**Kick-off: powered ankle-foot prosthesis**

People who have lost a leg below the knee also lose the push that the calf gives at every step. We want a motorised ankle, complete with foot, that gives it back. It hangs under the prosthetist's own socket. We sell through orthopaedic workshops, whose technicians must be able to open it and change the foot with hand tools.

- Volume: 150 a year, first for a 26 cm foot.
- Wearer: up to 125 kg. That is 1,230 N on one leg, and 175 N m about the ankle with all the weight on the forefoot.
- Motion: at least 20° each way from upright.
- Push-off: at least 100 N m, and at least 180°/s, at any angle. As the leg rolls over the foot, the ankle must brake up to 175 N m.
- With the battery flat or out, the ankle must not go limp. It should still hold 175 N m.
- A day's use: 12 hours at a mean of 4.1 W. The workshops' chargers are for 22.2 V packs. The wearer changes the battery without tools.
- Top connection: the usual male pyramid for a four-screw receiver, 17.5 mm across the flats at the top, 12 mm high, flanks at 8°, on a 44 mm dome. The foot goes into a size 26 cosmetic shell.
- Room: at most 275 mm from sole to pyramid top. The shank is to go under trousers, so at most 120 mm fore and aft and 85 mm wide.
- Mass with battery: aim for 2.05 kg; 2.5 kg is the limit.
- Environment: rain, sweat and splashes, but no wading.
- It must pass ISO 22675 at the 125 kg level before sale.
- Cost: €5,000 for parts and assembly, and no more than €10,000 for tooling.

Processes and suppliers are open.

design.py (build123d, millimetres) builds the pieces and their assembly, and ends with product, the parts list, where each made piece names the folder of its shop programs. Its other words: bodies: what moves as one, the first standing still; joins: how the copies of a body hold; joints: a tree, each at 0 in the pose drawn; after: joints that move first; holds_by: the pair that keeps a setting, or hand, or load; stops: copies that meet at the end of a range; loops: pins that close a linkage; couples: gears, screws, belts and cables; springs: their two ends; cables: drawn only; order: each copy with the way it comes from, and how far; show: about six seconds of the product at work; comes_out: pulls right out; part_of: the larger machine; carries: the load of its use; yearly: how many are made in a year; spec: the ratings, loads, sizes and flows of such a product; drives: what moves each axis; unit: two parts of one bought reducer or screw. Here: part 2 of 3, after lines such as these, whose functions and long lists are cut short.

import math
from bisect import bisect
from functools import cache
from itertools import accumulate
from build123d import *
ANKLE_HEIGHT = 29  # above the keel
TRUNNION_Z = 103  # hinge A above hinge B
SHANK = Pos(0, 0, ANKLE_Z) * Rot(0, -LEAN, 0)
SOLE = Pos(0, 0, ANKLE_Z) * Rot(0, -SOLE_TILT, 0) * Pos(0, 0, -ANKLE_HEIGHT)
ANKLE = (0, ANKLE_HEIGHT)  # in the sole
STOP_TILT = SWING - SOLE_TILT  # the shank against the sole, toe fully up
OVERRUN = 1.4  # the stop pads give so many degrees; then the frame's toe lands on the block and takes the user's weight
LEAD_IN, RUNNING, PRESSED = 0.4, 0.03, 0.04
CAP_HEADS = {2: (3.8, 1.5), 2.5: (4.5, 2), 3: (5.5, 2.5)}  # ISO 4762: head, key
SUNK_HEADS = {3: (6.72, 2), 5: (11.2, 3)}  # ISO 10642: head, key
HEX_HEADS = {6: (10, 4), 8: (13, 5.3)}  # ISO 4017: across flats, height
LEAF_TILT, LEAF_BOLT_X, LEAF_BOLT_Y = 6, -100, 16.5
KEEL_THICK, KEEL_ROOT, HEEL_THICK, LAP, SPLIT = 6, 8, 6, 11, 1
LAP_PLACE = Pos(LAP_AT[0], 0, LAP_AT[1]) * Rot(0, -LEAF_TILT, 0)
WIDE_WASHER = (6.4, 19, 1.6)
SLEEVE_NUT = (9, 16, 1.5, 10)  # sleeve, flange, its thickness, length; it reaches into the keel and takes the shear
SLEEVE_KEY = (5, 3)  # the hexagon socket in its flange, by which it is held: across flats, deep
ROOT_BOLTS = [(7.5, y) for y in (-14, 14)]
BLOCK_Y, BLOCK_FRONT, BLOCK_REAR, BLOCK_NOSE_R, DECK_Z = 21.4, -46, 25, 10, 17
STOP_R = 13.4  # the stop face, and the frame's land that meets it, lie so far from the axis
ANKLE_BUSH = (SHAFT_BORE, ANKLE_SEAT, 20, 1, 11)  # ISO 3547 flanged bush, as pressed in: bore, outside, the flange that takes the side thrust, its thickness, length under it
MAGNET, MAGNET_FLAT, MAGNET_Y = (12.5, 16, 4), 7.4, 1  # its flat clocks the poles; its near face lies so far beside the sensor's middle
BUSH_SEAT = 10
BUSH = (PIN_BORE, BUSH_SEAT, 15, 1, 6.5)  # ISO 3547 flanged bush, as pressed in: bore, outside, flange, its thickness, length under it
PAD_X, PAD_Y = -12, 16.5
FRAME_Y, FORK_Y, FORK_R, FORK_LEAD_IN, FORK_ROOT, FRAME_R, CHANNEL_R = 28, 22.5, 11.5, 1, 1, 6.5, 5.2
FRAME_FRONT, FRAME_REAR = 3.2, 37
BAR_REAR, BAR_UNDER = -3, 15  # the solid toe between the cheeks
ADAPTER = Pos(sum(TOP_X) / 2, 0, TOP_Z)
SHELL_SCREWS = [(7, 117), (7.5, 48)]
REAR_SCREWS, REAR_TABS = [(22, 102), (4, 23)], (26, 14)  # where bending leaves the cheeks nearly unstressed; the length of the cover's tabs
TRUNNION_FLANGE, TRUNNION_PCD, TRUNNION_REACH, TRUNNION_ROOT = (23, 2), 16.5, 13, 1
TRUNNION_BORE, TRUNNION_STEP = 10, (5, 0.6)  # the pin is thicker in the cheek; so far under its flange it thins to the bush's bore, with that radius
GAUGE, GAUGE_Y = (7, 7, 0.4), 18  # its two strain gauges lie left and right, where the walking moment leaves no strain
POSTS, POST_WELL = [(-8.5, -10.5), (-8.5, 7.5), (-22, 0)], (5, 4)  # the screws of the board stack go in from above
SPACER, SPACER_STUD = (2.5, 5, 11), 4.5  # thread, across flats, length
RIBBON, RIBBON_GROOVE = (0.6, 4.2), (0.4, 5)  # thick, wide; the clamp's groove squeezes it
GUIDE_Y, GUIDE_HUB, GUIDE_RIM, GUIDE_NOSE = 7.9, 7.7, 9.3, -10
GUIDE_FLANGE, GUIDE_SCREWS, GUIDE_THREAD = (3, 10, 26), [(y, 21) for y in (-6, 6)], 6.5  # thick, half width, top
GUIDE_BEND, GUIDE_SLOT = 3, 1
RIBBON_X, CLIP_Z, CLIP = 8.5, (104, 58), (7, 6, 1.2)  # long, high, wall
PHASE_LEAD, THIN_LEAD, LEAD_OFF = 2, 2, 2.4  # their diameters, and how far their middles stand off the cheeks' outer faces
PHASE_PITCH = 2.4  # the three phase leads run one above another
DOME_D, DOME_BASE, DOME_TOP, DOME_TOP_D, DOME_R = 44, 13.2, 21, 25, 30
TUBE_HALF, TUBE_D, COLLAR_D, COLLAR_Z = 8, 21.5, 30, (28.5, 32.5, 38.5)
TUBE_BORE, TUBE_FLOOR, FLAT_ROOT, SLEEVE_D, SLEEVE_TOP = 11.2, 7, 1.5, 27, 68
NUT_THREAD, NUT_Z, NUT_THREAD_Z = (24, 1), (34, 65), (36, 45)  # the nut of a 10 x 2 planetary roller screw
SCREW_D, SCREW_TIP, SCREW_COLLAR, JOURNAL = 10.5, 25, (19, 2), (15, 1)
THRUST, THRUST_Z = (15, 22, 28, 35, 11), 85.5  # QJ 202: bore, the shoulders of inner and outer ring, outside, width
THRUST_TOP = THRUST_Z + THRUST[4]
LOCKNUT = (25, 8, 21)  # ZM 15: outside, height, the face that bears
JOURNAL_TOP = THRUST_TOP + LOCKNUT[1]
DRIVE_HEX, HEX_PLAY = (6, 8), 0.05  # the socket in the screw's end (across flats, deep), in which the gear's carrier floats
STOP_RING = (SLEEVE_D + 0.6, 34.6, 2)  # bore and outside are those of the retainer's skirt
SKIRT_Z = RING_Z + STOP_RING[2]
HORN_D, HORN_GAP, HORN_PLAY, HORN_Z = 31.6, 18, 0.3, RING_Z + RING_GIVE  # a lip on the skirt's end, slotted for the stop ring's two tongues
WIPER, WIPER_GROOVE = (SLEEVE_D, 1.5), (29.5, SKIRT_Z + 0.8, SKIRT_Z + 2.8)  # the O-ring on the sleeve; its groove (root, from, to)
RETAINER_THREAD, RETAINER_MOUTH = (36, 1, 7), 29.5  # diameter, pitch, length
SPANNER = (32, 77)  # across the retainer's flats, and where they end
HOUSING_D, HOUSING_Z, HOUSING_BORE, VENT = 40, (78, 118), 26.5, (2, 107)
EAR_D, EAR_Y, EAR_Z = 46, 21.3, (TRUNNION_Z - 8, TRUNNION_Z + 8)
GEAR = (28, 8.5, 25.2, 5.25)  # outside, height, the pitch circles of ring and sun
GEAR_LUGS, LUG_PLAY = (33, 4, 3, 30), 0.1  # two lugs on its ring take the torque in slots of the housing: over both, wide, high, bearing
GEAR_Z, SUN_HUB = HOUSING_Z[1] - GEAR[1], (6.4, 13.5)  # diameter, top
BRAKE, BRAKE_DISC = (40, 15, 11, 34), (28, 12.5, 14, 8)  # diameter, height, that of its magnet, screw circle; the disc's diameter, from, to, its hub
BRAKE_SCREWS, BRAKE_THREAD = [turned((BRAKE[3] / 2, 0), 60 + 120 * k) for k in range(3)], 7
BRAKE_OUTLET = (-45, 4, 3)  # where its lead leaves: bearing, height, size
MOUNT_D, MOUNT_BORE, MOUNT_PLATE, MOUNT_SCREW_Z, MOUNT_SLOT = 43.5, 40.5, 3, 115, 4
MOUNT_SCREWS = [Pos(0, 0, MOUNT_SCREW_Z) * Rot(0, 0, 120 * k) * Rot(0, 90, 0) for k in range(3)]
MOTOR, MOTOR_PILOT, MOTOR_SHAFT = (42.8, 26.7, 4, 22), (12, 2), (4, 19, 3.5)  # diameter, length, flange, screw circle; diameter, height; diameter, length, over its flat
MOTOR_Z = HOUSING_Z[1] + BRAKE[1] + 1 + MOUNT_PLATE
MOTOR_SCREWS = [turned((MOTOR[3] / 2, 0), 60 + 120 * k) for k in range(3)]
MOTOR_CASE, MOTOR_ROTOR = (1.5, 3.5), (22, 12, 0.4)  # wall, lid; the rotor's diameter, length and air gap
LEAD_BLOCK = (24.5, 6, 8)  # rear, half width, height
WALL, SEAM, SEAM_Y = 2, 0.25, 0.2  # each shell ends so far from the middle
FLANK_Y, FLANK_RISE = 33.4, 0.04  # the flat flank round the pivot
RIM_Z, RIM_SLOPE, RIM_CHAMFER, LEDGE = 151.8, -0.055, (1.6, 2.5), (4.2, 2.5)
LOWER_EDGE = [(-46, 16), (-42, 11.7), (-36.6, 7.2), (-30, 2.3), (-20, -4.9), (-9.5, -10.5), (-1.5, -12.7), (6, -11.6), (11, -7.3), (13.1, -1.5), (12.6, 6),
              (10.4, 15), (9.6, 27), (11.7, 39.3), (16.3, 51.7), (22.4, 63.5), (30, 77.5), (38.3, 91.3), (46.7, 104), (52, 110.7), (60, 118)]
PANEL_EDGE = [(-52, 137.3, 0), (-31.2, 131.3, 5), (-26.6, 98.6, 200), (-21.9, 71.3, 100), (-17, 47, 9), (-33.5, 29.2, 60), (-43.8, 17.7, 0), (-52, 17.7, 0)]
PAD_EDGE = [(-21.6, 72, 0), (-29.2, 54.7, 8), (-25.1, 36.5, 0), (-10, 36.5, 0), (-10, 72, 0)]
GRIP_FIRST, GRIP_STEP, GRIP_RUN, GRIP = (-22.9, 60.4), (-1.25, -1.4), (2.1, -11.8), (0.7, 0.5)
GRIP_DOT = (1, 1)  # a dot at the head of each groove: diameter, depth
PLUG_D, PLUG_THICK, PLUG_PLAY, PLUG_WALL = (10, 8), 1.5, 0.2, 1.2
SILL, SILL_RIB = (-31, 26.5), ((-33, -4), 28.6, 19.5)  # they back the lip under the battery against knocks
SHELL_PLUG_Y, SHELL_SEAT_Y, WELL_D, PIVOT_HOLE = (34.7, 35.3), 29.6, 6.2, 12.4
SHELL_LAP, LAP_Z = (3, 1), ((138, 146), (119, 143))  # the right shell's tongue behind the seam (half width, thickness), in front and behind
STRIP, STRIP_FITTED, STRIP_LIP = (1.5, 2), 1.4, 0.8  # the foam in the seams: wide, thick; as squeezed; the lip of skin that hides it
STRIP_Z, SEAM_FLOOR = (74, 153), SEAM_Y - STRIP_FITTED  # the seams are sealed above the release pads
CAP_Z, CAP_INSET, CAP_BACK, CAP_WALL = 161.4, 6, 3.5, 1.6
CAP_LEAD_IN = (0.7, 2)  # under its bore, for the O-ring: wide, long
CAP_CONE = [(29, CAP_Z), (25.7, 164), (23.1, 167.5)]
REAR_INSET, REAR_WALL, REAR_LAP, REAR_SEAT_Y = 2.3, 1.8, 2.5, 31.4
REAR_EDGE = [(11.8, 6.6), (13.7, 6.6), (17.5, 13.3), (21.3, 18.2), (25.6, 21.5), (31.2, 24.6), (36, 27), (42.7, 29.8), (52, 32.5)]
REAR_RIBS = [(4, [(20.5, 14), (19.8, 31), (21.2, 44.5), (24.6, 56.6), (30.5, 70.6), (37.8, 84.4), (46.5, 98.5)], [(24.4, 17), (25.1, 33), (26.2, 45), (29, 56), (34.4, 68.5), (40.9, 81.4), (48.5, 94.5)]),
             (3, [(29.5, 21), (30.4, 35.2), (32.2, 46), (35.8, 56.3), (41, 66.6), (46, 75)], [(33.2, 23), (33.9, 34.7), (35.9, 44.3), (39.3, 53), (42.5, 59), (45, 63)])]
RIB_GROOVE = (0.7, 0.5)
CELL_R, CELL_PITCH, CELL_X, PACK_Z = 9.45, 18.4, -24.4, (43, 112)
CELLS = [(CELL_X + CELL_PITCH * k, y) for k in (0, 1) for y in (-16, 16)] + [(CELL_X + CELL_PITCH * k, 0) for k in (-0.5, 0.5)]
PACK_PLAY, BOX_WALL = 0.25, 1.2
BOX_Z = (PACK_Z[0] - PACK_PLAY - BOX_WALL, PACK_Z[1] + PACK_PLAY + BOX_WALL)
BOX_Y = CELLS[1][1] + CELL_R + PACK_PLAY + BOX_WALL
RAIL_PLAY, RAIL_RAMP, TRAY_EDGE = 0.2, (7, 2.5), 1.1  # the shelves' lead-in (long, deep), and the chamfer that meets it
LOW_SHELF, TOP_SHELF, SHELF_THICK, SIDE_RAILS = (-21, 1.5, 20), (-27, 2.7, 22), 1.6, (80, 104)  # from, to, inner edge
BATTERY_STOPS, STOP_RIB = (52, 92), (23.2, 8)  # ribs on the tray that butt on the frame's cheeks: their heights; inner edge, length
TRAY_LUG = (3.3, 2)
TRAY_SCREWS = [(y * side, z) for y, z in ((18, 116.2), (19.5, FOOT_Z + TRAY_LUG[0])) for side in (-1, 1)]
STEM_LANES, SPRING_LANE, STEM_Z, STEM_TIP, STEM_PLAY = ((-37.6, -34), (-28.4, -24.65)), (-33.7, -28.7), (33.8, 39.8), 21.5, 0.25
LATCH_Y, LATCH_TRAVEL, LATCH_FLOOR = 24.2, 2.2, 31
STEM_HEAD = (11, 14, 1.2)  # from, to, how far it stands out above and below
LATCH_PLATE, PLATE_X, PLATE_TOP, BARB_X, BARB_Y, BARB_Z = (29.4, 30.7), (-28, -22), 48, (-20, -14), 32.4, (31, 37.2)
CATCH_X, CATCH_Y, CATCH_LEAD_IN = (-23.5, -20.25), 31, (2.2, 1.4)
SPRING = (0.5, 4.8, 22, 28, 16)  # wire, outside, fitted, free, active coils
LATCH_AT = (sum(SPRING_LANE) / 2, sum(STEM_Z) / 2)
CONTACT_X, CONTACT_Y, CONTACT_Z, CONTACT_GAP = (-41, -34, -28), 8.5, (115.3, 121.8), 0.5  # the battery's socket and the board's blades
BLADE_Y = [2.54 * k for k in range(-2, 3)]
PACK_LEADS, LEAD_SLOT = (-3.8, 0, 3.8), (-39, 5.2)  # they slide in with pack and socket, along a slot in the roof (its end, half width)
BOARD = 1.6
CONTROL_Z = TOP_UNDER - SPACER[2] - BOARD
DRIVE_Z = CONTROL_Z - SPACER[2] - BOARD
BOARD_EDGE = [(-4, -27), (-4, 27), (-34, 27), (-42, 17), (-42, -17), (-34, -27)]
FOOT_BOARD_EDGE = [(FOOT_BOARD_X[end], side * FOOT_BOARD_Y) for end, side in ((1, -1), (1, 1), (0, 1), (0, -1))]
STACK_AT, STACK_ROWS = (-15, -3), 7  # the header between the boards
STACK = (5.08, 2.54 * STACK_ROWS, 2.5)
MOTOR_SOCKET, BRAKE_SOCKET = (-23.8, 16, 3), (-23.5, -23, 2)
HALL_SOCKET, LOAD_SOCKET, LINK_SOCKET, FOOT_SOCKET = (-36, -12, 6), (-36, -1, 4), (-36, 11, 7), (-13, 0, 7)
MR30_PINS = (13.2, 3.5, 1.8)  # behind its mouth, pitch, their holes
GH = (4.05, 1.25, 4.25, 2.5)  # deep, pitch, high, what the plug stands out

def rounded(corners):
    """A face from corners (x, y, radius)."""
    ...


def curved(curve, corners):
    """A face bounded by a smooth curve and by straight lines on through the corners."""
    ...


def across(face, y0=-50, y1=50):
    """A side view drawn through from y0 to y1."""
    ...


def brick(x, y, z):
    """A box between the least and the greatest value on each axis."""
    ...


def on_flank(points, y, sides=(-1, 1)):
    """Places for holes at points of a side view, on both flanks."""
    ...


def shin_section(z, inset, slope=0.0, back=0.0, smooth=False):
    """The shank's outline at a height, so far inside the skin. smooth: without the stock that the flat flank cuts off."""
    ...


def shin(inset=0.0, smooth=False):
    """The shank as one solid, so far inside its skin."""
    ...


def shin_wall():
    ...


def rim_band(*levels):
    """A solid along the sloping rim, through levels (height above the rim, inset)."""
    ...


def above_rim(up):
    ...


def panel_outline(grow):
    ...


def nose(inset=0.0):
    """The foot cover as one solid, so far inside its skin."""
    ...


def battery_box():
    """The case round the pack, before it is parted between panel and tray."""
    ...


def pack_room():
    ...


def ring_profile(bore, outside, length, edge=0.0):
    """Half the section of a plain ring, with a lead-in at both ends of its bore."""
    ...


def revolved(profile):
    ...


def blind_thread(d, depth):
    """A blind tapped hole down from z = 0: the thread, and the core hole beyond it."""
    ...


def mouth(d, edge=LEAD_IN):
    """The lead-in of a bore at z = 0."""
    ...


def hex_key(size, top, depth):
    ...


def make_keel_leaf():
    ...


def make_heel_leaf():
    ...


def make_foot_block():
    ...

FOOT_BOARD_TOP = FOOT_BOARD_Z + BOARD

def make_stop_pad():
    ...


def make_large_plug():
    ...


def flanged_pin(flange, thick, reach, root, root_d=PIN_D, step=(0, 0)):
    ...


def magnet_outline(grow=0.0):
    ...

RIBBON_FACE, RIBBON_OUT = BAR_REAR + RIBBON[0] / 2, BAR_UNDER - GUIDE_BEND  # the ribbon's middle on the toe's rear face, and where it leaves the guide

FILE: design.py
def make_cable_guide():
    """Screwed to the frame's toe, it clamps the foot lead and holds the ring magnet over the sensor. The shaft passes through both with play."""
    thick, half, top = GUIDE_FLANGE
    rear, knee = BAR_REAR + thick, (RIBBON_FACE - GUIDE_BEND, BAR_UNDER)
    with BuildSketch() as side:
        Circle(GUIDE_RIM)
        Rectangle(GUIDE_RIM, GUIDE_RIM, align=(Align.MAX, Align.MIN), mode=Mode.INTERSECT)
        Circle(GUIDE_HUB)
        add(rounded([(-GUIDE_RIM + 0.5, 2, 0), (rear + 2, 2, 0), (rear + 2, GUIDE_RIM, 0), (rear, BAR_UNDER, 0), (GUIDE_NOSE, BAR_UNDER, 0.8), (GUIDE_NOSE, GUIDE_RIM, 0)]))
        Circle(MAGNET[0] / 2, mode=Mode.SUBTRACT)
    with BuildSketch() as slot:  # open to one side, so that the lead slips in with its plugs on
        with BuildLine():
            CenterArc(knee, GUIDE_BEND, -90, 100)
            Line((knee[0], RIBBON_OUT), (GUIDE_NOSE - 1, RIBBON_OUT))
        trace(line_width=GUIDE_SLOT)
        Polygon((GUIDE_NOSE + 3, RIBBON_OUT), (GUIDE_NOSE - 1, RIBBON_OUT + 1.5), (GUIDE_NOSE - 1, RIBBON_OUT - 1.5), align=None)
    with BuildPart() as guide:
        add(across(side.sketch, -GUIDE_Y, GUIDE_Y))
        add(brick((BAR_REAR, rear), (-half, half), (BAR_UNDER, top)))
        add(across(magnet_outline(0.1), -half, -MAGNET_Y), mode=Mode.SUBTRACT)
        add(across(slot.sketch, -RIBBON_GROOVE[1] / 2, half), mode=Mode.SUBTRACT)
        add(brick((BAR_REAR, BAR_REAR + RIBBON_GROOVE[0]), (-RIBBON_GROOVE[1] / 2, RIBBON_GROOVE[1] / 2), (BAR_UNDER, top)), mode=Mode.SUBTRACT)
        with Locations(*(Pos(rear, y, z) * Rot(0, 90, 0) for y, z in GUIDE_SCREWS)):
            Hole(1.7, thick)
    return guide.part


# ================================================================ actuator
def make_trunnion_pin():
    with BuildPart() as pin:
        add(flanged_pin(*TRUNNION_FLANGE, TRUNNION_REACH, TRUNNION_ROOT, TRUNNION_BORE - RUNNING, TRUNNION_STEP))
        with GridLocations(0, TRUNNION_PCD, 1, 2):
            Hole(1.7, TRUNNION_FLANGE[1] + 1)
    return pin.part


RETAINER_CORE, THREAD_TOP = THRUST[3] + 0.1, THRUST_Z + 0.5  # the bearing passes through the thread, which runs on past the retainer's end
SPIGOT_D = MOUNT_BORE - 0.1  # both faces are anodised


def housing_profile():
    """Half its section: the outside from the bottom up, then the inside from the top down."""
    (low, high), thread, run_out, gear = HOUSING_Z, RETAINER_THREAD[0] / 2, THREAD_TOP + 1.5 * RETAINER_THREAD[1], (GEAR[0] - PRESSED) / 2
    outside = [(HOUSING_D / 2 - LEAD_IN, low), (HOUSING_D / 2, low + LEAD_IN), (HOUSING_D / 2, EAR_Z[0] - 3), (EAR_D / 2, EAR_Z[0]), (EAR_D / 2, EAR_Z[1]), (SPIGOT_D / 2, EAR_Z[1]),
               (SPIGOT_D / 2, high - LEAD_IN), (SPIGOT_D / 2 - LEAD_IN, high)]
    inside = [(gear + LEAD_IN, high), (gear, high - LEAD_IN), (gear, GEAR_Z), (HOUSING_BORE / 2, GEAR_Z), (HOUSING_BORE / 2, THRUST_TOP), (THRUST[3] / 2, THRUST_TOP), (THRUST[3] / 2, run_out + LEAD_IN),
              (RETAINER_CORE / 2, run_out), (RETAINER_CORE / 2, THREAD_TOP), (thread, THREAD_TOP), (thread, low)]
    return outside, inside


def lug_outline(play=0.0):
    """Both lugs of the ring gear, seen from above."""
    over, wide, _, bearing = GEAR_LUGS
    with BuildSketch() as outline:
        SlotOverall(over + play, wide + play, rotation=bearing)
    return outline.face()


def make_trunnion_housing():
    """It holds the thrust bearing from below, the gear from above, and carries brake and motor."""
    outside, inside = housing_profile()
    with BuildPart() as housing:
        add(revolved(outside + inside))
        add(brick((-EAR_D, EAR_D), (-EAR_Y, EAR_Y), HOUSING_Z), mode=Mode.INTERSECT)
        with Locations(*on_flank([(0, TRUNNION_Z)], EAR_Y)):
            Hole(BUSH_SEAT / 2, EAR_Y)
            add(mouth(BUSH_SEAT), mode=Mode.SUBTRACT)
        with BuildSketch(Plane.XY.offset(HOUSING_Z[1])):
            add(lug_outline(LUG_PLAY))
        extrude(amount=-GEAR_LUGS[2] - LUG_PLAY, mode=Mode.SUBTRACT)
        with Locations(*((*p, HOUSING_Z[1]) for p in BRAKE_SCREWS)):
            add(blind_thread(2.5, BRAKE_THREAD), mode=Mode.SUBTRACT)
        with Locations(*(place * Pos(0, 0, EAR_D / 2) for place in MOUNT_SCREWS)):
            Hole(1.5, EAR_D / 2)
        with Locations(Pos(-EAR_D / 2, 0, VENT[1]) * Rot(0, 90, 0)):  # the air that the sleeve moves passes here, behind the battery
            Hole(VENT[0] / 2, EAR_D / 2)
    return housing.part


def retainer_profile():
    """Half its section: the outside from the top down, then the inside from the bottom up."""
    (bore, skirt, _), (thread, pitch, length), (root, start, end) = STOP_RING, RETAINER_THREAD, WIPER_GROOVE
    outside = [(thread / 2 - 0.7, THRUST_Z), (thread / 2, THRUST_Z - 0.7), (thread / 2, THRUST_Z - length + 0.7), (skirt / 2, THRUST_Z - length), (skirt / 2, SKIRT_Z), (HORN_D / 2, SKIRT_Z), (HORN_D / 2, HORN_Z)]
    inside = [(bore / 2 + 0.3, HORN_Z), (bore / 2, HORN_Z + 0.3), (bore / 2, start), (root / 2, start), (root / 2, end), (bore / 2, end), (bore / 2, THRUST_Z - (RETAINER_MOUTH - bore) / 2), (RETAINER_MOUTH / 2, THRUST_Z)]
    return outside, inside


def make_bearing_retainer():
    """A ring nut with no flange: it stops on nothing but the thrust bearing's outer ring, which it clamps. Its skirt and wiper shut in the screw, and its horns end the stroke."""
    outside, inside = retainer_profile()
    skirt, (flats, high) = STOP_RING[1], SPANNER
    with BuildPart() as retainer:
        add(revolved(outside + inside))
        with PolarLocations(0, 2):
            add(brick((flats / 2, skirt), (-skirt, skirt), (SKIRT_Z, high)), mode=Mode.SUBTRACT)
        add(brick((-skirt, skirt), (-HORN_GAP / 2, HORN_GAP / 2), (HORN_Z, SKIRT_Z)), mode=Mode.SUBTRACT)
    return retainer.part


SLOT_TOP = HOUSING_Z[1] + BRAKE_OUTLET[1] + MOUNT_SLOT / 2


def mount_profile():
    """Half its section: the inside from the mouth to the pilot, then the outside back."""
    low, under, pilot = EAR_Z[1], MOTOR_Z - MOUNT_PLATE, MOTOR_PILOT[0] / 2
    inside = [(MOUNT_BORE / 2 + LEAD_IN, low), (MOUNT_BORE / 2, low + LEAD_IN), (MOUNT_BORE / 2, under), (pilot, under), (pilot, MOTOR_Z - LEAD_IN), (pilot + LEAD_IN, MOTOR_Z)]
    return inside, [(MOUNT_D / 2, MOTOR_Z), (MOUNT_D / 2, low)]


def make_motor_mount():
    """A cup over the brake, with a slot for its lead."""
    inside, outside = mount_profile()
    with BuildPart() as mount:
        add(revolved(inside + outside))
        with Locations(*(Pos(*p, MOTOR_Z - MOUNT_PLATE) * Rot(180, 0, 0) for p in MOTOR_SCREWS)):
            CounterSinkHole(1.7, SUNK_HEADS[3][0] / 2, MOUNT_PLATE, 90)
        with Locations(*(place * Pos(0, 0, MOUNT_D / 2) for place in MOUNT_SCREWS)):
            Hole(1.6, MOUNT_D / 4)
        with Locations(Rot(0, 0, BRAKE_OUTLET[0])):
            add(brick((0, MOUNT_D), (-MOUNT_SLOT / 2, MOUNT_SLOT / 2), (EAR_Z[1], SLOT_TOP)), mode=Mode.SUBTRACT)
    return mount.part


NUT_WELL, NUT_CORE = NUT_THREAD[0] + 0.2, NUT_THREAD[0] - NUT_THREAD[1]
TUBE_THREAD_Z = (NUT_Z[0] + 1.5 * NUT_THREAD[1], NUT_THREAD_Z[1])
TUBE_PROFILE = [(0, -TUBE_HALF), (TUBE_D / 2, -TUBE_HALF), (TUBE_D / 2, COLLAR_Z[0]), (COLLAR_D / 2, COLLAR_Z[1]), (COLLAR_D / 2, COLLAR_Z[2] - 0.3), (COLLAR_D / 2 - 0.3, COLLAR_Z[2]),
                (SLEEVE_D / 2, COLLAR_Z[2]), (SLEEVE_D / 2, SLEEVE_TOP - 0.8), (SLEEVE_D / 2 - 0.4, SLEEVE_TOP), (0, SLEEVE_TOP)]


def make_nut_tube():
    """Its sleeve runs in the retainer's wiper over the whole stroke."""
    with BuildPart() as tube:
        add(revolved(TUBE_PROFILE))
        facet = across(rounded([(TUBE_HALF, -TUBE_HALF, 0), (COLLAR_D, -TUBE_HALF, 0), (COLLAR_D, COLLAR_Z[0], 0), (TUBE_HALF, COLLAR_Z[0], FLAT_ROOT)]), -COLLAR_D, COLLAR_D)
        with PolarLocations(0, 4):  # four flats under the collar
            add(facet, mode=Mode.SUBTRACT)
        with BuildSketch(Plane.XZ):  # the round eye
            Rectangle(COLLAR_D, COLLAR_D, align=(Align.CENTER, Align.MAX))
            Circle(TUBE_HALF, mode=Mode.SUBTRACT)
        extrude(amount=COLLAR_D, both=True, mode=Mode.SUBTRACT)
        with Locations((0, 0, SLEEVE_TOP)):
            for d, floor in ((TUBE_BORE, TUBE_FLOOR), (NUT_CORE, NUT_Z[0]), (NUT_THREAD[0], TUBE_THREAD_Z[0]), (NUT_WELL, TUBE_THREAD_Z[1])):
                Hole(d / 2, SLEEVE_TOP - floor)
            add(mouth(NUT_WELL, 0.3), mode=Mode.SUBTRACT)
        with Locations(*on_flank([(0, 0)], TUBE_HALF)):
            Hole(BUSH_SEAT / 2, TUBE_HALF + 1)
            add(mouth(BUSH_SEAT), mode=Mode.SUBTRACT)
    return tube.part


def make_stop_ring():
    """It lies round the retainer's horns, and its two tongues reach in between them to meet the collar first."""
    bore, outside, thick = STOP_RING
    with BuildPart() as ring:
        with BuildSketch():
            Circle(outside / 2)
            Circle((HORN_D + HORN_PLAY) / 2, mode=Mode.SUBTRACT)
            Rectangle(outside, HORN_GAP - HORN_PLAY)
            Circle(outside / 2, mode=Mode.INTERSECT)
            Circle(bore / 2, mode=Mode.SUBTRACT)
        extrude(amount=thick)
    return ring.part

# ================================================================ covers
@cache
def shell_half():
    """The left one, before its seam is worked."""
    (run, drop), low, high = RAIL_RAMP, BOX_Z[0] - RAIL_PLAY, BOX_Z[1] + RAIL_PLAY
    with BuildPart() as ribs:
        for point, plug, y in zip(SHELL_SCREWS, PLUG_D, SHELL_PLUG_Y):
            with Locations(*on_flank([point], FRAME_Y, [-1])):
                Cylinder(plug / 2 + PLUG_WALL, y - 1.2 - FRAME_Y, align=(Align.CENTER, Align.CENTER, Align.MIN))
        # shelves and rails with ramps guide the battery, and a catch holds its barb
        for (start, end, inner), level, out in ((LOW_SHELF, low, -1), (TOP_SHELF, high, 1)):
            ramp = [(end, 0), (start + run, 0), (start, drop), (start, drop + 1.2), (start + run, drop + 1.2), (start + 2 * run, SHELF_THICK), (end, SHELF_THICK)]
            add(across(rounded([(x, level + out * z, 0) for x, z in ramp]), -45, -inner))
        with BuildSketch(*(Plane.XY.offset(z) for z in SIDE_RAILS)):
            Polygon((LOW_SHELF[0], -45), (LOW_SHELF[1], -45), (LOW_SHELF[1], -BOX_Y - RAIL_PLAY), (LOW_SHELF[0] + run, -BOX_Y - RAIL_PLAY), (LOW_SHELF[0], -BOX_Y - RAIL_PLAY - drop), align=None)
        extrude(amount=SHELF_THICK)
        with BuildSketch(Plane.XY.offset(BARB_Z[0] - 1)):
            Polygon((CATCH_X[0], -45), (CATCH_X[1], -45), (CATCH_X[1], -CATCH_Y), (CATCH_X[0] + CATCH_LEAD_IN[0], -CATCH_Y), (CATCH_X[0], -CATCH_Y - CATCH_LEAD_IN[1]), align=None)
        extrude(amount=BARB_Z[1] - BARB_Z[0] + 1)
        add(brick(SILL_RIB[0], (-45, -SILL_RIB[1]), (SILL_RIB[2], SILL[1])))
        add(shin(WALL / 2, True), mode=Mode.INTERSECT)
    with BuildPart() as shell:
        add(shin())
        add(brick((-60, 70), (-50, -SEAM_Y), (-20, 170)), mode=Mode.INTERSECT)
        add(shin(WALL).cut(above_rim(-LEDGE[1]), brick((-60, SILL[0]), (-50, 50), (-30, SILL[1]))), mode=Mode.SUBTRACT)
        add(above_rim(-2 * RIM_CHAMFER[1]).cut(rim_band((-3 * RIM_CHAMFER[1], -2 * RIM_CHAMFER[0]), (0, RIM_CHAMFER[0]))), mode=Mode.SUBTRACT)
        add(rim_band((-2 * LEDGE[1], LEDGE[0]), (1, LEDGE[0])), mode=Mode.SUBTRACT)  # the ledge that traps the cap
        add(across(curved(LOWER_EDGE, [(70, 118), (70, -30), (-60, -30), (-60, 16)])), mode=Mode.SUBTRACT)
        add(across(panel_outline(SEAM)), mode=Mode.SUBTRACT)
        add(Rot(0, STOP_TILT + OVERRUN, 0) * Pos(-0.2, 0, -ANKLE_HEIGHT) * nose(-0.7), mode=Mode.SUBTRACT)  # the lip clears the foot cover, toe fully up
        add(ribs.part)
        for point, plug, y in zip(SHELL_SCREWS, PLUG_D, SHELL_PLUG_Y):
            with Locations(*on_flank([point], y, [-1])):
                CounterBoreHole(1.7, WELL_D / 2, y - SHELL_SEAT_Y, 10)
                Hole(plug / 2, PLUG_THICK)
        with Locations(*on_flank([(0, 0)], FLANK_Y, [-1])):
            Hole(PIVOT_HOLE / 2, 5)
    return shell.part


@cache
def strip_bed():
    """The layer of the skin in which the foam strips lie."""
    return shin(STRIP_LIP, True).cut(shin(STRIP_LIP + STRIP[0], True)).solid()


def make_left_shell():
    with BuildPart() as shell:
        add(shell_half())
        add(strip_bed() & brick((-60, 70), (SEAM_FLOOR, 0), STRIP_Z), mode=Mode.SUBTRACT)
    return shell.part


def make_seam_strip(x):
    """Foam, stuck in the left shell's rebate, and drawn as thick as it is when free."""
    with BuildPart() as strip:
        add(strip_bed())
        add(brick(x, (SEAM_FLOOR, SEAM_FLOOR + STRIP[1]), STRIP_Z), mode=Mode.INTERSECT)
        add(across(curved(LOWER_EDGE, [(70, 118), (70, -30), (-60, -30), (-60, 16)])), mode=Mode.SUBTRACT)
        add(across(panel_outline(SEAM)), mode=Mode.SUBTRACT)
        add(above_rim(-LEDGE[1]), mode=Mode.SUBTRACT)
    return strip.part


def panel_strip_room(thick):
    """Along the panel's edge, from the floor of its rebate outward."""
    with BuildSketch() as band:
        add(panel_outline(SEAM - STRIP_FITTED + thick))
        add(panel_outline(SEAM - STRIP_FITTED), mode=Mode.SUBTRACT)
        add(rounded([(PANEL_EDGE[0][0] + STRIP[1], STRIP_Z[0], 0), (0, STRIP_Z[0], 0), (0, STRIP_Z[1], 0), (PANEL_EDGE[0][0] + STRIP[1], STRIP_Z[1], 0)]), mode=Mode.INTERSECT)
    return (strip_bed() & across(band.sketch)).solid()


def make_panel_strip():
    """Foam, drawn as thick as it is when free; the battery squeezes it against the shells as it clicks in."""
    return panel_strip_room(STRIP[1])


def make_right_shell():
    half, thick = SHELL_LAP
    with BuildPart() as tongues:
        add([brick(x, (-half, half), z) for x, z in zip(((-60, -30), (30, 70)), LAP_Z)])
        add(shin(WALL / 2, True), mode=Mode.INTERSECT)
        add(shin(WALL + SEAM + thick, True), mode=Mode.SUBTRACT)
        add(brick((-60, 70), (-2 * half, 0.5), (0, 170)).cut(shin(WALL + SEAM, True)), mode=Mode.SUBTRACT)
    with BuildPart() as shell:
        add(shell_half())
        mirror(about=Plane.XZ, mode=Mode.REPLACE)
        add(tongues.part)
    return shell.part


def make_cap():
    neck, lip = LEDGE[0] + 0.3, -LEDGE[1] - SEAM
    base = lambda up, inset: shin_section(RIM_Z, inset, RIM_SLOPE).moved(Pos(0, 0, up))
    top = lambda z, inset: shin_section(RIM_Z, inset, back=CAP_BACK).moved(Pos(0, 0, z - RIM_Z))
    inside, bore, (wide, long) = neck + 1.3, DOME_D / 2 + SEAM, CAP_LEAD_IN
    with BuildPart() as cap:
        add(Solid.make_loft([base(0.1, RIM_CHAMFER[0]), top(CAP_Z, CAP_INSET)], ruled=True))
        add(rim_band((lip - 0.5, neck), (1, neck)))
        add(rim_band((lip - 1.4, WALL + 0.5), (lip, WALL + 0.5)))
        with BuildSketch(Plane((ADAPTER.position.X, 0, 0), x_dir=(1, 0, 0), z_dir=(0, -1, 0))):
            with BuildLine():
                ThreePointArc(*CAP_CONE)
                Polyline(CAP_CONE[2], (0, CAP_CONE[2][1]), (0, CAP_Z - 1), (CAP_CONE[0][0], CAP_Z - 1), CAP_CONE[0])
            make_face()
        revolve(axis=Axis(ADAPTER))
        add(Solid.make_loft([base(lip - 2, inside), base(0.6, inside), top(CAP_Z - CAP_WALL, CAP_INSET + 1.2)], ruled=True), mode=Mode.SUBTRACT)
        with Locations(ADAPTER * Pos(0, 0, DOME_BASE)):
            Hole(bore, DOME_BASE)
        with Locations((ADAPTER.position.X, 0, CAP_Z - CAP_WALL)):
            Cone(bore + wide, bore, long, align=(Align.CENTER, Align.CENTER, Align.MIN), mode=Mode.SUBTRACT)
    return cap.part


def make_rear_cover():
    width, depth = RIB_GROOVE
    lap = [(x - REAR_LAP, z + 1) for x, z in LOWER_EDGE[10:]]
    with BuildSketch() as side:
        with BuildLine():
            Spline(*REAR_EDGE[1:])
            Polyline(REAR_EDGE[-1], (65, REAR_EDGE[-1][1]), (65, lap[-1][1]), lap[-1])
            Spline(*lap)
            Polyline(lap[0], REAR_EDGE[0], REAR_EDGE[1])
        make_face()
        for (x, z), length in zip(REAR_SCREWS, REAR_TABS):  # tabs under the shells
            SlotCenterPoint((x + length / 2, z), (x, z), 9)
        with Locations(SHELL_SCREWS[1]):
            Circle(PLUG_D[1] / 2 + PLUG_WALL + SEAM, mode=Mode.SUBTRACT)
    lines = [[(p[0] + (q[0] - p[0]) * k / (count - 1), p[1] + (q[1] - p[1]) * k / (count - 1)) for p, q in zip(first, last)] for count, first, last in REAR_RIBS for k in range(count)]
    with BuildPart() as grooves:
        with BuildSketch(Plane.XZ):
            for line in lines:
                with BuildLine():
                    edges = [Spline(*((x + shift, z) for x, z in line)) for shift in (-width / 2, width / 2)]
                    for end in (0, 1):
                        Line(edges[0] @ end, edges[1] @ end)
                make_face()
        extrude(amount=45, dir=(0, -1, 0))
        add(shin(REAR_INSET + depth, True), mode=Mode.SUBTRACT)
    with BuildPart() as bosses:
        with Locations(*on_flank(REAR_SCREWS, FRAME_Y, [-1])):
            Cylinder(4.2, 10, align=(Align.CENTER, Align.CENTER, Align.MIN))
        add(shin(REAR_INSET + depth, True), mode=Mode.INTERSECT)
    with BuildPart() as cover:
        add(shin(REAR_INSET, True))
        add(across(side.sketch, -50, 0), mode=Mode.INTERSECT)
        add(shin(REAR_INSET + REAR_WALL, True), mode=Mode.SUBTRACT)
        add(grooves.part, mode=Mode.SUBTRACT)
        add(bosses.part)
        with Locations(*on_flank(REAR_SCREWS, REAR_SEAT_Y, [-1])):
            CounterSinkHole(1.7, SUNK_HEADS[3][0] / 2, 5, 90)
        mirror(about=Plane.XZ)
    return cover.part


def latch_channel():
    """The room in which both release pads slide, with a chamber for each head; between the chambers it guides the spring."""
    x, (low, high), out = (STEM_LANES[0][0] - STEM_PLAY, CELL_X), STEM_Z, STEM_HEAD[2] + STEM_PLAY
    chambers = [brick((SPRING_LANE[0] - STEM_PLAY, CELL_X), (side * (STEM_HEAD[0] - LATCH_TRAVEL - STEM_PLAY), side * STEM_HEAD[1]), (low - out, high + out)) for side in (-1, 1)]
    return [brick(x, (-LATCH_Y, LATCH_Y), (low - STEM_PLAY, high + STEM_PLAY)), *chambers]


def tray_face():
    """The flange where tray and panel meet, seen from behind: the latch's wall, two lugs and two feet."""
    with BuildSketch() as face:
        add(rounded([(-LATCH_Y, LATCH_FLOOR, 0), (LATCH_Y, LATCH_FLOOR, 0), (LATCH_Y, PACK_Z[0] - 0.5, 0), (-LATCH_Y, PACK_Z[0] - 0.5, 0)]))
        with Locations(*TRAY_SCREWS[:2]):
            Circle(TRAY_LUG[0])
            Rectangle(2 * TRAY_LUG[0], 3.6, align=(Align.CENTER, Align.MAX))
        with Locations(*TRAY_SCREWS[2:]):
            RectangleRounded(2 * TRAY_LUG[0], 2 * TRAY_LUG[0], 1)
    return face.sketch


def make_battery_panel():
    with BuildPart() as inner:
        add(battery_box())
        add(brick((-60, CELL_X), (-40, 40), (0, 140)), mode=Mode.INTERSECT)
        with BuildSketch(Plane.YZ.offset(CELL_X)):
            add(tray_face())
        extrude(amount=-25)
        add(brick((-50, CONTACT_X[1]), (-CONTACT_Y - 1.5, CONTACT_Y + 1.5), (BOX_Z[1] - 0.5, CONTACT_Z[0] + 3.5)))  # the socket's seat
        add(shin(WALL / 2, True), mode=Mode.INTERSECT)
    with BuildPart() as panel:
        add(shin_wall())
        add(across(panel_outline(-SEAM)), mode=Mode.INTERSECT)
        add(across(rounded([(x - SEAM, z, r) for x, z, r in PAD_EDGE])), mode=Mode.SUBTRACT)
        add(panel_strip_room(STRIP[1]), mode=Mode.SUBTRACT)
        add(inner.part)
        add(pack_room(), mode=Mode.SUBTRACT)
        add(latch_channel(), mode=Mode.SUBTRACT)
        add(brick((CONTACT_X[0], CELL_X), (-CONTACT_Y - 0.1, CONTACT_Y + 0.1), CONTACT_Z), mode=Mode.SUBTRACT)
        add(brick((LEAD_SLOT[0], CELL_X), (-LEAD_SLOT[1], LEAD_SLOT[1]), (PACK_Z[1], CONTACT_Z[0])), mode=Mode.SUBTRACT)
        with Locations(*(Pos(CELL_X, y, z) * Rot(0, 90, 0) for y, z in TRAY_SCREWS)):
            Hole(0.85, 8.5)
    return panel.part


def make_battery_tray():
    with BuildPart() as tray:
        add(battery_box())
        chamfer([edge for face in tray.faces().filter_by(Axis.Z) for edge in face.edges()], TRAY_EDGE)
        add(battery_box() & brick((CELL_X, CELL_X + TRAY_LUG[1]), (-40, 40), BOX_Z))
        add(brick((CELL_X, 20), (-40, 40), (0, 140)), mode=Mode.INTERSECT)
        with BuildSketch(Plane.YZ.offset(CELL_X)):
            add(tray_face())
        extrude(amount=TRAY_LUG[1])
        chamfer(tray.edges().filter_by(Axis.Y).group_by(Axis.Z)[0].group_by(Axis.X)[-1], 0.9)  # the feet ride up the sill
        add([brick((CELLS[2][0], FRAME_FRONT), (side * STOP_RIB[0], side * (BOX_Y - 0.5)), (z, z + STOP_RIB[1])) for side in (-1, 1) for z in BATTERY_STOPS])
        add(brick((CONTACT_X[1] - 1, CELL_X), (SEAM - LEAD_SLOT[1], LEAD_SLOT[1] - SEAM), (BOX_Z[1] - BOX_WALL, BOX_Z[1])))  # a tongue shuts the leads' slot
        add(pack_room(), mode=Mode.SUBTRACT)
        with Locations(*(Pos(CELL_X, y, z) * Rot(0, 90, 0) for y, z in TRAY_SCREWS)):
            Hole(1.25, TRAY_LUG[1] + 0.1)
    return tray.part


@cache
def release_pad(lane):
    """The pad of the left side, with its stem in that lane."""
    heads = [(GRIP_FIRST[0] + k * GRIP_STEP[0], GRIP_FIRST[1] + k * GRIP_STEP[1]) for k in range(4)]
    tall = (STEM_Z[0] - STEM_HEAD[2], STEM_Z[1] + STEM_HEAD[2])
    with BuildPart() as grips:
        with BuildSketch(Plane.XZ):
            with Locations(*((x + GRIP_RUN[0] / 2, z + GRIP_RUN[1] / 2) for x, z in heads)):
                SlotCenterToCenter(math.hypot(*GRIP_RUN), GRIP[0], rotation=math.degrees(math.atan2(GRIP_RUN[1], GRIP_RUN[0])))
        extrude(amount=45)
        add(shin(GRIP[1]), mode=Mode.SUBTRACT)
    with BuildPart() as dots:
        with BuildSketch(Plane.XZ):
            with Locations(*heads):
                Circle(GRIP_DOT[0] / 2)
        extrude(amount=45)
        add(shin(GRIP_DOT[1], True), mode=Mode.SUBTRACT)
    with BuildPart() as pad:
        add(across(panel_outline(-SEAM), -45, -LATCH_PLATE[0]))
        add(across(rounded([(x + SEAM, z, r) for x, z, r in PAD_EDGE])), mode=Mode.INTERSECT)
        add(shin(), mode=Mode.INTERSECT)
        add(dots.part, mode=Mode.SUBTRACT)
        add(grips.part, mode=Mode.SUBTRACT)
        # behind the skin: a plate with the barb, a shoulder that ends the stroke, and the stem, whose head stops it and seats the spring
        add(brick(PLATE_X, (-LATCH_PLATE[1], -LATCH_PLATE[0]), (BARB_Z[0], PLATE_TOP)))
        with BuildSketch(Plane.XY.offset(BARB_Z[0])):
            Polygon((PLATE_X[0], -LATCH_PLATE[1]), (BARB_X[0], -LATCH_PLATE[1]), (BARB_X[0], -BARB_Y), (BARB_X[0] + 0.8, -BARB_Y), (BARB_X[1], -LATCH_PLATE[0]),
                    (BARB_X[1], 0.8 - LATCH_PLATE[0]), (PLATE_X[0], 0.8 - LATCH_PLATE[0]), align=None)
        extrude(amount=BARB_Z[1] - BARB_Z[0])
        with BuildSketch(Plane.XY.offset(tall[0])):
            shoulder = -LATCH_Y - LATCH_TRAVEL
            Polygon((SPRING_LANE[0], shoulder), (SPRING_LANE[0], shoulder - 1.5), (PLATE_X[0], -LATCH_PLATE[0]), (PLATE_X[1], -LATCH_PLATE[0]), (PLATE_X[1], shoulder), align=None)
        extrude(amount=tall[1] - tall[0])
        add(brick(SPRING_LANE, (shoulder, -STEM_HEAD[0]), STEM_Z))
        add(brick((*lane, *SPRING_LANE), (-STEM_TIP, -STEM_HEAD[0]), STEM_Z))
        add(brick(lane, (-STEM_TIP, STEM_TIP), STEM_Z))
        add(brick(SPRING_LANE, (-STEM_HEAD[1], -STEM_HEAD[0]), tall))
        with Locations(Pos(LATCH_AT[0], -STEM_HEAD[0], LATCH_AT[1]) * Rot(90, 0, 0)):  # a spigot in the spring's end
            Cylinder(SPRING[1] / 2 - SPRING[0] - 0.2, 5, align=(Align.CENTER, Align.CENTER, Align.MAX))
    return pad.part


def make_left_release_pad():
    return release_pad(STEM_LANES[0])


def make_right_release_pad():
    with BuildPart() as pad:
        add(release_pad(STEM_LANES[1]))
        mirror(about=Plane.XZ, mode=Mode.REPLACE)
    return pad.part


def make_latch_spring():
    return revolved(ring_profile(SPRING[1] - 2 * SPRING[0], SPRING[1], SPRING[2]))


# ================================================================ boards
def make_board(edge, holes, d):
    with BuildPart() as board:
        with BuildSketch():
            Polygon(*edge, align=None)
            with Locations(*holes):
                Circle(d / 2, mode=Mode.SUBTRACT)
        extrude(amount=BOARD, dir=(0, 0, 1))
    return board.part


def make_drive_board():
    with BuildPart() as board:
        add(make_board(BOARD_EDGE, POSTS, 2.7))
        with Locations((MOTOR_SOCKET[0] - MR30_PINS[0], MOTOR_SOCKET[1])), GridLocations(0, MR30_PINS[1], 1, MOTOR_SOCKET[2]):
            Hole(MR30_PINS[2] / 2)
    return board.part


def make_control_board():
    return make_board(BOARD_EDGE, POSTS, 2.7)


def make_foot_board():
    with BuildPart() as board:
        with BuildSketch():
            Polygon(*FOOT_BOARD_EDGE, align=None)
        extrude(amount=BOARD, dir=(0, 0, 1))
    return board.part


# ================================================================ bought parts
def shank_of(d, length):
    tip = min(0.12 * d, 0.6)
    return [(d / 2, tip - length), (d / 2 - tip, -length), (0, -length)]


def make_cap_screw(d, length, head=None, high=None, key=None):
    head, high, key = head or CAP_HEADS[d][0], high or d, key or CAP_HEADS[d][1]
    with BuildPart() as screw:
        add(revolved([(0, high), (head / 2 - 0.1 * d, high), (head / 2, high - 0.1 * d), (head / 2, 0), (d / 2, 0), *shank_of(d, length)]))
        add(hex_key(key, high, 0.55 * high), mode=Mode.SUBTRACT)
    return screw.part


def make_button_screw(length):
    with BuildPart() as screw:
        add(revolved([(0, 1.65), (1.2, 1.65), (2.1, 1.15), (2.6, 0.66), (2.85, 0.25), (2.85, 0), (1.5, 0), *shank_of(3, length)]))
        add(hex_key(2, 1.65, 1), mode=Mode.SUBTRACT)
    return screw.part


def make_sunk_screw(d, length):
    head, key = SUNK_HEADS[d]
    with BuildPart() as screw:
        add(revolved([(0, 0), (head / 2, 0), (d / 2, (d - head) / 2), *shank_of(d, length)]))
        add(hex_key(key, 0, 0.44 * d), mode=Mode.SUBTRACT)
    return screw.part


def make_tapping_screw(length):
    with BuildPart() as screw:
        add(revolved([(0, 1.8), (1.4, 1.8), (2.1, 1.06), (2.1, 0), (1.1, 0), (1.1, 1.76 - length), (0.2, -length), (0, -length)]))
        with Locations((0, 0, 1.8)), PolarLocations(0, 2, angular_range=180):
            Box(2.2, 0.5, 2, mode=Mode.SUBTRACT)
    return screw.part


def hexagon(flats, high):
    with BuildPart() as head:
        add(hex_key(flats, high, high))
        add(revolved([(0, 0), (flats / 2, 0), (0.6 * flats, 0.07 * flats), (0.6 * flats, high - 0.07 * flats), (flats / 2, high), (0, high)]), mode=Mode.INTERSECT)
    return head.part


def make_hex_bolt(d, length):
    with BuildPart() as bolt:
        add(hexagon(*HEX_HEADS[d]))
        add(revolved([(0, 0), (d / 2, 0), *shank_of(d, length)]))
    return bolt.part


def make_locknut():
    outside, high, face = LOCKNUT
    with BuildPart() as nut:
        add(revolved([(JOURNAL[0] / 2, 0), (face / 2, 0), (face / 2, 0.5), (outside / 2, 0.5), (outside / 2, high), (JOURNAL[0] / 2, high)]))
        with PolarLocations(outside / 2, 4):  # for the socket
            Box(4, 3, 2 * high, mode=Mode.SUBTRACT)
    return nut.part


def make_bush(size):
    bore, outside, flange, thick, length = size
    return revolved([(bore / 2 + 0.5, thick), (bore / 2, thick - 0.5), (bore / 2, -length), (outside / 2 - 0.3, -length), (outside / 2, 0.6 - length), (outside / 2, 0), (flange / 2, 0), (flange / 2, thick)])


def make_spacer():
    d, flats, length = SPACER
    with BuildPart() as spacer:
        add(hex_key(flats, length, length))
        Hole(d / 2)
    return spacer.part


def make_standoff():
    d, flats, length = SPACER
    with BuildPart() as standoff:
        add(hex_key(flats, length, length))
        add(revolved([(0, 0), (d / 2, 0), *shank_of(d, BOARD + SPACER_STUD)]))
        with Locations((0, 0, length)):
            Hole(d / 2, length - 4)
    return standoff.part


def make_seal(bore, cord):
    with BuildPart() as seal:
        Torus((bore + cord) / 2, cord / 2)
    return seal.part


def make_ring_magnet():
    with BuildPart() as magnet:
        with BuildSketch():
            add(magnet_outline())
            Circle(MAGNET[0] / 2, mode=Mode.SUBTRACT)
        extrude(amount=MAGNET[2])
    return magnet.part


def make_ring(bore, outside, length, edge=0.0):
    return revolved(ring_profile(bore, outside, length, edge))


def make_sleeve_nut():
    (sleeve, flange, thick, length), (key, deep) = SLEEVE_NUT, SLEEVE_KEY
    with BuildPart() as nut:
        add(revolved([(0, 0), (flange / 2, 0), (flange / 2, thick), (sleeve / 2, thick), (sleeve / 2, length - 0.3), (sleeve / 2 - 0.3, length), (3, length), (3, deep), (0, deep)]))
        add(hex_key(key, deep, deep), mode=Mode.SUBTRACT)
    return nut.part


def make_roller_screw():
    r, (collar, thick), journal = SCREW_D / 2, SCREW_COLLAR, JOURNAL[0] / 2
    # its five-start thread is left plain
    with BuildPart() as screw:
        add(revolved([(0, SCREW_TIP), (r - 0.5, SCREW_TIP), (r, SCREW_TIP + 0.5), (r, THRUST_Z - thick - 1), (r + 1, THRUST_Z - thick), (collar / 2, THRUST_Z - thick), (collar / 2, THRUST_Z),
                      (journal, THRUST_Z), (journal, JOURNAL_TOP - 0.6), (journal - 0.6, JOURNAL_TOP), (0, JOURNAL_TOP)]))
        add(hex_key(DRIVE_HEX[0] + HEX_PLAY, JOURNAL_TOP, DRIVE_HEX[1]), mode=Mode.SUBTRACT)
        with Locations((0, 0, JOURNAL_TOP)):
            add(mouth(DRIVE_HEX[0], 0.8), mode=Mode.SUBTRACT)
    return screw.part


def make_roller_nut():
    """Its rollers are left undrawn."""
    r, outside, nose, (low, high), (start, end) = SCREW_D / 2 + 0.03, NUT_THREAD[0] / 2, NUT_CORE / 2 - 0.2, NUT_Z, NUT_THREAD_Z
    with BuildPart() as nut:
        add(revolved([(r, low), (nose - 0.5, low), (nose, low + 0.5), (nose, start), (outside, start + 0.7), (outside, high - 0.5), (outside - 0.5, high), (r, high)]))
        with Locations((0, 0, high)), PolarLocations(outside, 2):  # for the socket
            Box(4, 3, 4, mode=Mode.SUBTRACT)
    return nut.part


def make_thrust_inner_ring():
    """With the balls and their cage."""
    bore, shoulder, race, _, width = THRUST
    return revolved([(bore / 2 + 0.3, 0), (shoulder / 2, 0), (shoulder / 2, 1), (race / 2 - 0.05, 1), (race / 2 - 0.05, width - 1), (shoulder / 2, width - 1), (shoulder / 2, width),
                     (bore / 2 + 0.3, width), (bore / 2, width - 0.3), (bore / 2, 0.3)])


def motor_shaft(top, length, play=0.0):
    """The flatted part of the motor's shaft, or the hole that takes it."""
    d, _, over = MOTOR_SHAFT
    with BuildPart() as shaft:
        with BuildSketch(Plane.XY.offset(top)):
            Circle((d + play) / 2)
            with Locations((over - d / 2 + play / 2, 0)):
                Rectangle(d, d, align=(Align.MIN, Align.CENTER), mode=Mode.SUBTRACT)
        extrude(amount=-length)
    return shaft.part


GEAR_LID, PLANET_Z, CARRIER_HUB = 0.7, (2.2, 6.7), 10


def make_gearbox_housing():
    """The ring gear with its two lids and its lugs."""
    d, high, ring, _ = GEAR
    below, above = CARRIER_HUB / 2 + 0.05, SUN_HUB[0] / 2 + 0.05
    with BuildPart() as gear:
        add(revolved([(below, 0), (d / 2 - 0.3, 0), (d / 2, 0.3), (d / 2, high), (above, high), (above, high - GEAR_LID), (ring / 2, high - GEAR_LID), (ring / 2, GEAR_LID), (below, GEAR_LID)]))
        with BuildSketch(Plane.XY.offset(high)):
            add(lug_outline())
            Circle(ring / 2, mode=Mode.SUBTRACT)
        extrude(amount=-GEAR_LUGS[2])
    return gear.part


def make_gearbox_carrier():
    """The carrier with its hexagon and three planets; their teeth are left off."""
    (_, _, ring, sun), (low, high), shoulder = GEAR, PLANET_Z, JOURNAL_TOP - GEAR_Z + 0.5
    with BuildPart() as carrier:
        add(revolved([(0, shoulder), (CARRIER_HUB / 2, shoulder), (CARRIER_HUB / 2, GEAR_LID + 0.05), (ring / 2 - 1, GEAR_LID + 0.05), (ring / 2 - 1, low), (0, low)]))
        add(hex_key(DRIVE_HEX[0], shoulder, DRIVE_HEX[1] - 0.5))
        with Locations((0, 0, low)), PolarLocations((ring + sun) / 4, 3):
            Cylinder((ring - sun) / 4 - 0.05, high - low, align=(Align.CENTER, Align.CENTER, Align.MIN))
    return carrier.part


def make_sun_pinion():
    """Captive under the gear's lid; the motor's shaft slides into its hub."""
    (hub, top), sun, low, high, lid = SUN_HUB, GEAR[3] / 2, PLANET_Z[0] + 0.05, PLANET_Z[1] + 0.05, GEAR[1] - GEAR_LID - 0.05
    with BuildPart() as pinion:
        add(revolved([(0, low), (sun, low), (sun, high), (hub / 2 + 1, high), (hub / 2 + 1, lid), (hub / 2, lid), (hub / 2, top), (0, top)]))
        add(motor_shaft(top, top - high - 0.5, RUNNING), mode=Mode.SUBTRACT)
        with Locations((0, 0, top)):
            add(mouth(MOTOR_SHAFT[0]), mode=Mode.SUBTRACT)
    return pinion.part


def make_brake_body():
    """Magnet, springs, armature and cover plate as one, drawn released."""
    (d, high, magnet, _), (disc, low, top, hub), (bearing, level, size) = BRAKE, BRAKE_DISC, BRAKE_OUTLET
    with BuildPart() as body:
        add(revolved([(hub / 2 + 0.5, 0), (d / 2, 0), (d / 2, high), (hub, high), (hub, top + 0.05), (disc / 2 + 0.2, top + 0.05), (disc / 2 + 0.2, low - 0.05), (hub / 2 + 0.5, low - 0.05)]))
        with Locations(Rot(0, 0, bearing) * Pos(d / 2, 0, level)):
            Box(size, size, size)
        with Locations(*((*p, high) for p in BRAKE_SCREWS)):
            CounterBoreHole(1.35, 2.45, high - magnet)
    return body.part


def make_brake_disc():
    (disc, low, top, hub), high = BRAKE_DISC, BRAKE[1]
    with BuildPart() as rotor:
        add(revolved([(0, high / 2), (hub / 2, high / 2), (hub / 2, low), (disc / 2, low), (disc / 2, top), (hub / 2, top), (hub / 2, high), (0, high)]))
        add(motor_shaft(high, high, RUNNING), mode=Mode.SUBTRACT)
        with Locations((0, 0, high)):
            add(mouth(MOTOR_SHAFT[0]), mode=Mode.SUBTRACT)
    return rotor.part


def make_motor_stator():
    """The closed case, with a bearing in flange and lid."""
    (d, length, flange, _), (pilot, high), (wall, lid), (rotor, stack, gap), bore = MOTOR, MOTOR_PILOT, MOTOR_CASE, MOTOR_ROTOR, MOTOR_SHAFT[0] / 2 + 0.02
    with BuildPart() as stator:
        add(revolved([(bore, -high), (pilot / 2 - 0.3, -high), (pilot / 2 - 0.02, 0.3 - high), (pilot / 2 - 0.02, 0), (d / 2, 0), (d / 2, length - 1), (d / 2 - 1, length), (bore, length),
                      (bore, length - lid), (d / 2 - wall, length - lid), (d / 2 - wall, flange), (bore, flange)]))
        with Locations((0, 0, length / 2)), PolarLocations(rotor / 2 + gap, 12):  # twelve wound poles
            Box((d - wall - rotor) / 2 - gap, 3.6, stack, align=(Align.MIN, Align.CENTER, Align.CENTER))
        add(brick((d / 2 - wall, LEAD_BLOCK[0]), (-LEAD_BLOCK[1], LEAD_BLOCK[1]), (0, LEAD_BLOCK[2])))  # where the leads leave
        with Locations(*MOTOR_SCREWS):
            Hole(1.5, flange)
    return stator.part


def make_motor_rotor():
    """The shaft with its drum of magnets."""
    (_, length, flange, _), (shaft, out, _), (d, stack, _), start = MOTOR, MOTOR_SHAFT, MOTOR_ROTOR, MOTOR_PILOT[1] + 1
    with BuildPart() as rotor:
        add(revolved([(0, -start), (shaft / 2, -start), (shaft / 2, length), (0, length)]))
        add(revolved([(0, flange + 0.05), (shaft, flange + 0.05), (shaft, length - MOTOR_CASE[1] - 0.05), (0, length - MOTOR_CASE[1] - 0.05)]))  # its shoulders lie against the bearings
        with Locations((0, 0, length / 2)):
            Cylinder(d / 2, stack)
        add(motor_shaft(-start, out - start))
    return rotor.part

def make_strain_gauge():
    with BuildPart() as gauge:
        with BuildSketch():
            RectangleRounded(*GAUGE[:2], 1)
        extrude(amount=-GAUGE[2])
    return gauge.part


def make_battery_pack():
    with BuildPart() as pack:
        with BuildSketch() as cells:
            with Locations(*CELLS):
                Circle(CELL_R)
            Polygon(*(CELLS[k] for k in (4, 0, 2, 5, 3, 1)), align=None)
            fillet([v for v in cells.vertices() if sum(abs(math.dist((v.X, v.Y), c) - CELL_R) < 1e-4 for c in CELLS) > 1], 4)
        extrude(amount=PACK_Z[1] - PACK_Z[0])
    return pack.part


def make_battery_socket():
    with BuildPart() as socket:
        add(brick(CONTACT_X[:2], (-CONTACT_Y, CONTACT_Y), CONTACT_Z))
        add([brick((CONTACT_X[0] + 1.5, CONTACT_X[1]), (y - 0.3, y + 0.3), (CONTACT_Z[0] + 1.2, CONTACT_Z[1])) for y in BLADE_Y], mode=Mode.SUBTRACT)
        with BuildSketch(Plane.XY.offset(CONTACT_Z[0] + 1.2)):  # each slot's lead-in
            with Locations(*((CONTACT_X[1], y) for y in BLADE_Y)):
                Polygon((0, -1), (0, 1), (-1.7, 0), align=None)
        extrude(amount=CONTACT_Z[1] - CONTACT_Z[0], mode=Mode.SUBTRACT)
    return socket.part


def make_battery_blades():
    with BuildPart() as blades:
        add(brick((CONTACT_X[1] + CONTACT_GAP, CONTACT_X[2]), (-CONTACT_Y + 1, CONTACT_Y - 1), (CONTACT_Z[0] + 0.5, DRIVE_Z)))
        add([brick((CONTACT_X[0] + 2, CONTACT_X[2]), (y - 0.3, y + 0.3), (CONTACT_Z[0] + 1.6, CONTACT_Z[1] - 0.6)) for y in BLADE_Y])
    return blades.part


def gh(poles):
    """A JST GH connector, as MR30 is given."""
    return (GH[0], GH[1] * (poles - 1) + 4.5, GH[2], GH[3])


def plug_nose(size, grip=0.0):
    """With its key."""
    deep, wide, high, _ = size
    half = (wide + grip) / 2 - 1
    return [brick((0.8 - deep, 0), (-half, half), (0.7, high - 1.2)), brick((0.8 - deep, 0), (-1, 1), (1, high - 0.6))]


def make_socket(size):
    """A keyed socket that lies on its board, with its mouth at x = 0."""
    deep, wide, high, _ = size
    with BuildPart() as socket:
        add(brick((-deep, 0), (-wide / 2, wide / 2), (0, high)))
        add(plug_nose(size), mode=Mode.SUBTRACT)
    return socket.part


def make_lead_plug(size):
    _, wide, high, out = size
    with BuildPart() as plug:
        add(brick((0, out), (0.8 - wide / 2, wide / 2 - 0.8), (0.3, high - 0.2)))
        add(plug_nose(size, PRESSED))
    return plug.part


def make_stack_header():
    with BuildPart() as header:
        Box(*STACK, align=(Align.CENTER, Align.CENTER, Align.MIN))
        with GridLocations(2.54, 2.54, 2, STACK_ROWS):
            Box(0.64, 0.64, STACK[2] + 6, align=(Align.CENTER, Align.CENTER, Align.MIN))
    return header.part


def make_stack_socket():
    with BuildPart() as socket:
        Box(*STACK[:2], SPACER[2] - STACK[2], align=(Align.CENTER, Align.CENTER, Align.MIN))
        with GridLocations(2.54, 2.54, 2, STACK_ROWS):
            Box(0.64, 0.64, 6.5, align=(Align.CENTER, Align.CENTER, Align.MIN), mode=Mode.SUBTRACT)
    return socket.part


def make_cable_clip():
    """For the ribbon; it sticks to a wall at y = 0."""
    (length, high, wall), (thick, wide) = CLIP, RIBBON
    with BuildPart() as clip:
        add(brick((-length / 2, length / 2), (-2 * wall - thick, 0), (-high / 2, high / 2)))
        add(brick((-wide / 2, length), (-wall - thick, -wall), (-high, high)), mode=Mode.SUBTRACT)
    return clip.part


def make_lead_clip(d, count=1):
    """It grips round leads that run along x, and sticks to a wall at y = 0."""
    (length, high, _), middle, wall, row = CLIP, -LEAD_OFF, 0.7, (count - 1) * PHASE_PITCH
    with BuildPart() as clip:
        with BuildSketch(Plane.YZ):
            Rectangle(wall, high + row, align=(Align.MAX, Align.CENTER))
            Rectangle(-middle, d + row, align=(Align.MAX, Align.CENTER))
            with Locations((middle, 0)), GridLocations(0, PHASE_PITCH, 1, count):
                Circle(d / 2 + 0.8)
                Circle(d / 2, mode=Mode.SUBTRACT)
                Rectangle(d + 1, 0.7 * d, align=(Align.MAX, Align.CENTER), mode=Mode.SUBTRACT)
        extrude(amount=length / 2, both=True)
    return clip.part


# ================================================================ places
LEAF_BOLTS = [LAP_PLACE * Pos(0, y, 0) for y in (-LEAF_BOLT_Y, LEAF_BOLT_Y)]
DOWN, BACKWARD = Rot(180, 0, 0), Rot(0, 90, 0)
DRIVE_TOP, CONTROL_TOP = DRIVE_Z + BOARD, CONTROL_Z + BOARD
MOTOR_PORT, BRAKE_PORT = (SHANK * Pos(*socket[:2], DRIVE_TOP) for socket in (MOTOR_SOCKET, BRAKE_SOCKET))
HALL_PORT, LOAD_PORT, LINK_PORT = (SHANK * Pos(*socket[:2], CONTROL_TOP) for socket in (HALL_SOCKET, LOAD_SOCKET, LINK_SOCKET))
FOOT_PORT = SOLE * Pos(*FOOT_SOCKET[:2], FOOT_BOARD_TOP) * Rot(0, 0, 180)

if __name__ == "__main__":
    bush, ankle_bush, large_plug, link_socket, link_plug = make_bush(BUSH), make_bush(ANKLE_BUSH), make_large_plug(), make_socket(gh(7)), make_lead_plug(gh(7))
    spacer, standoff, short_button = make_spacer(), make_standoff(), make_button_screw(6)
    assembly = Compound(children=[
        Location() * make_keel_leaf(),  # Keel leaf-1
        Location() * make_heel_leaf(),  # Heel leaf-1
        *[place * Pos(0, 0, -HEEL_THICK) * make_sleeve_nut() for place in LEAF_BOLTS],  # Sleeve nut
        *[place * Pos(0, 0, KEEL_THICK) * make_ring(*WIDE_WASHER) for place in LEAF_BOLTS],  # Wide washer
        *[place * Pos(0, 0, KEEL_THICK + WIDE_WASHER[2]) * Rot(0, 0, turn) * make_hex_bolt(6, 10) for place, turn in zip(LEAF_BOLTS, (20, 10))],  # Leaf bolt
        *[SOLE * Pos(*p, -KEEL_ROOT) * DOWN * make_ring(8.4, 16, 1.6) for p in ROOT_BOLTS],  # Root washer
        *[SOLE * Pos(*p, -KEEL_ROOT - 1.6) * DOWN * make_hex_bolt(8, 20) for p in ROOT_BOLTS],  # Root bolt
        SOLE * make_foot_block(),  # Foot block-1
        *[SOLE * place * ankle_bush for place in on_flank([ANKLE], BLOCK_Y)],  # Ankle bush
        *[SOLE * Pos(0, y, ANKLE_HEIGHT) * Rot(0, -STOP_TILT - OVERRUN, 0) * Pos(PAD_X, 0, STOP_R) * make_stop_pad() for y in (-PAD_Y, PAD_Y)],  # Stop pad
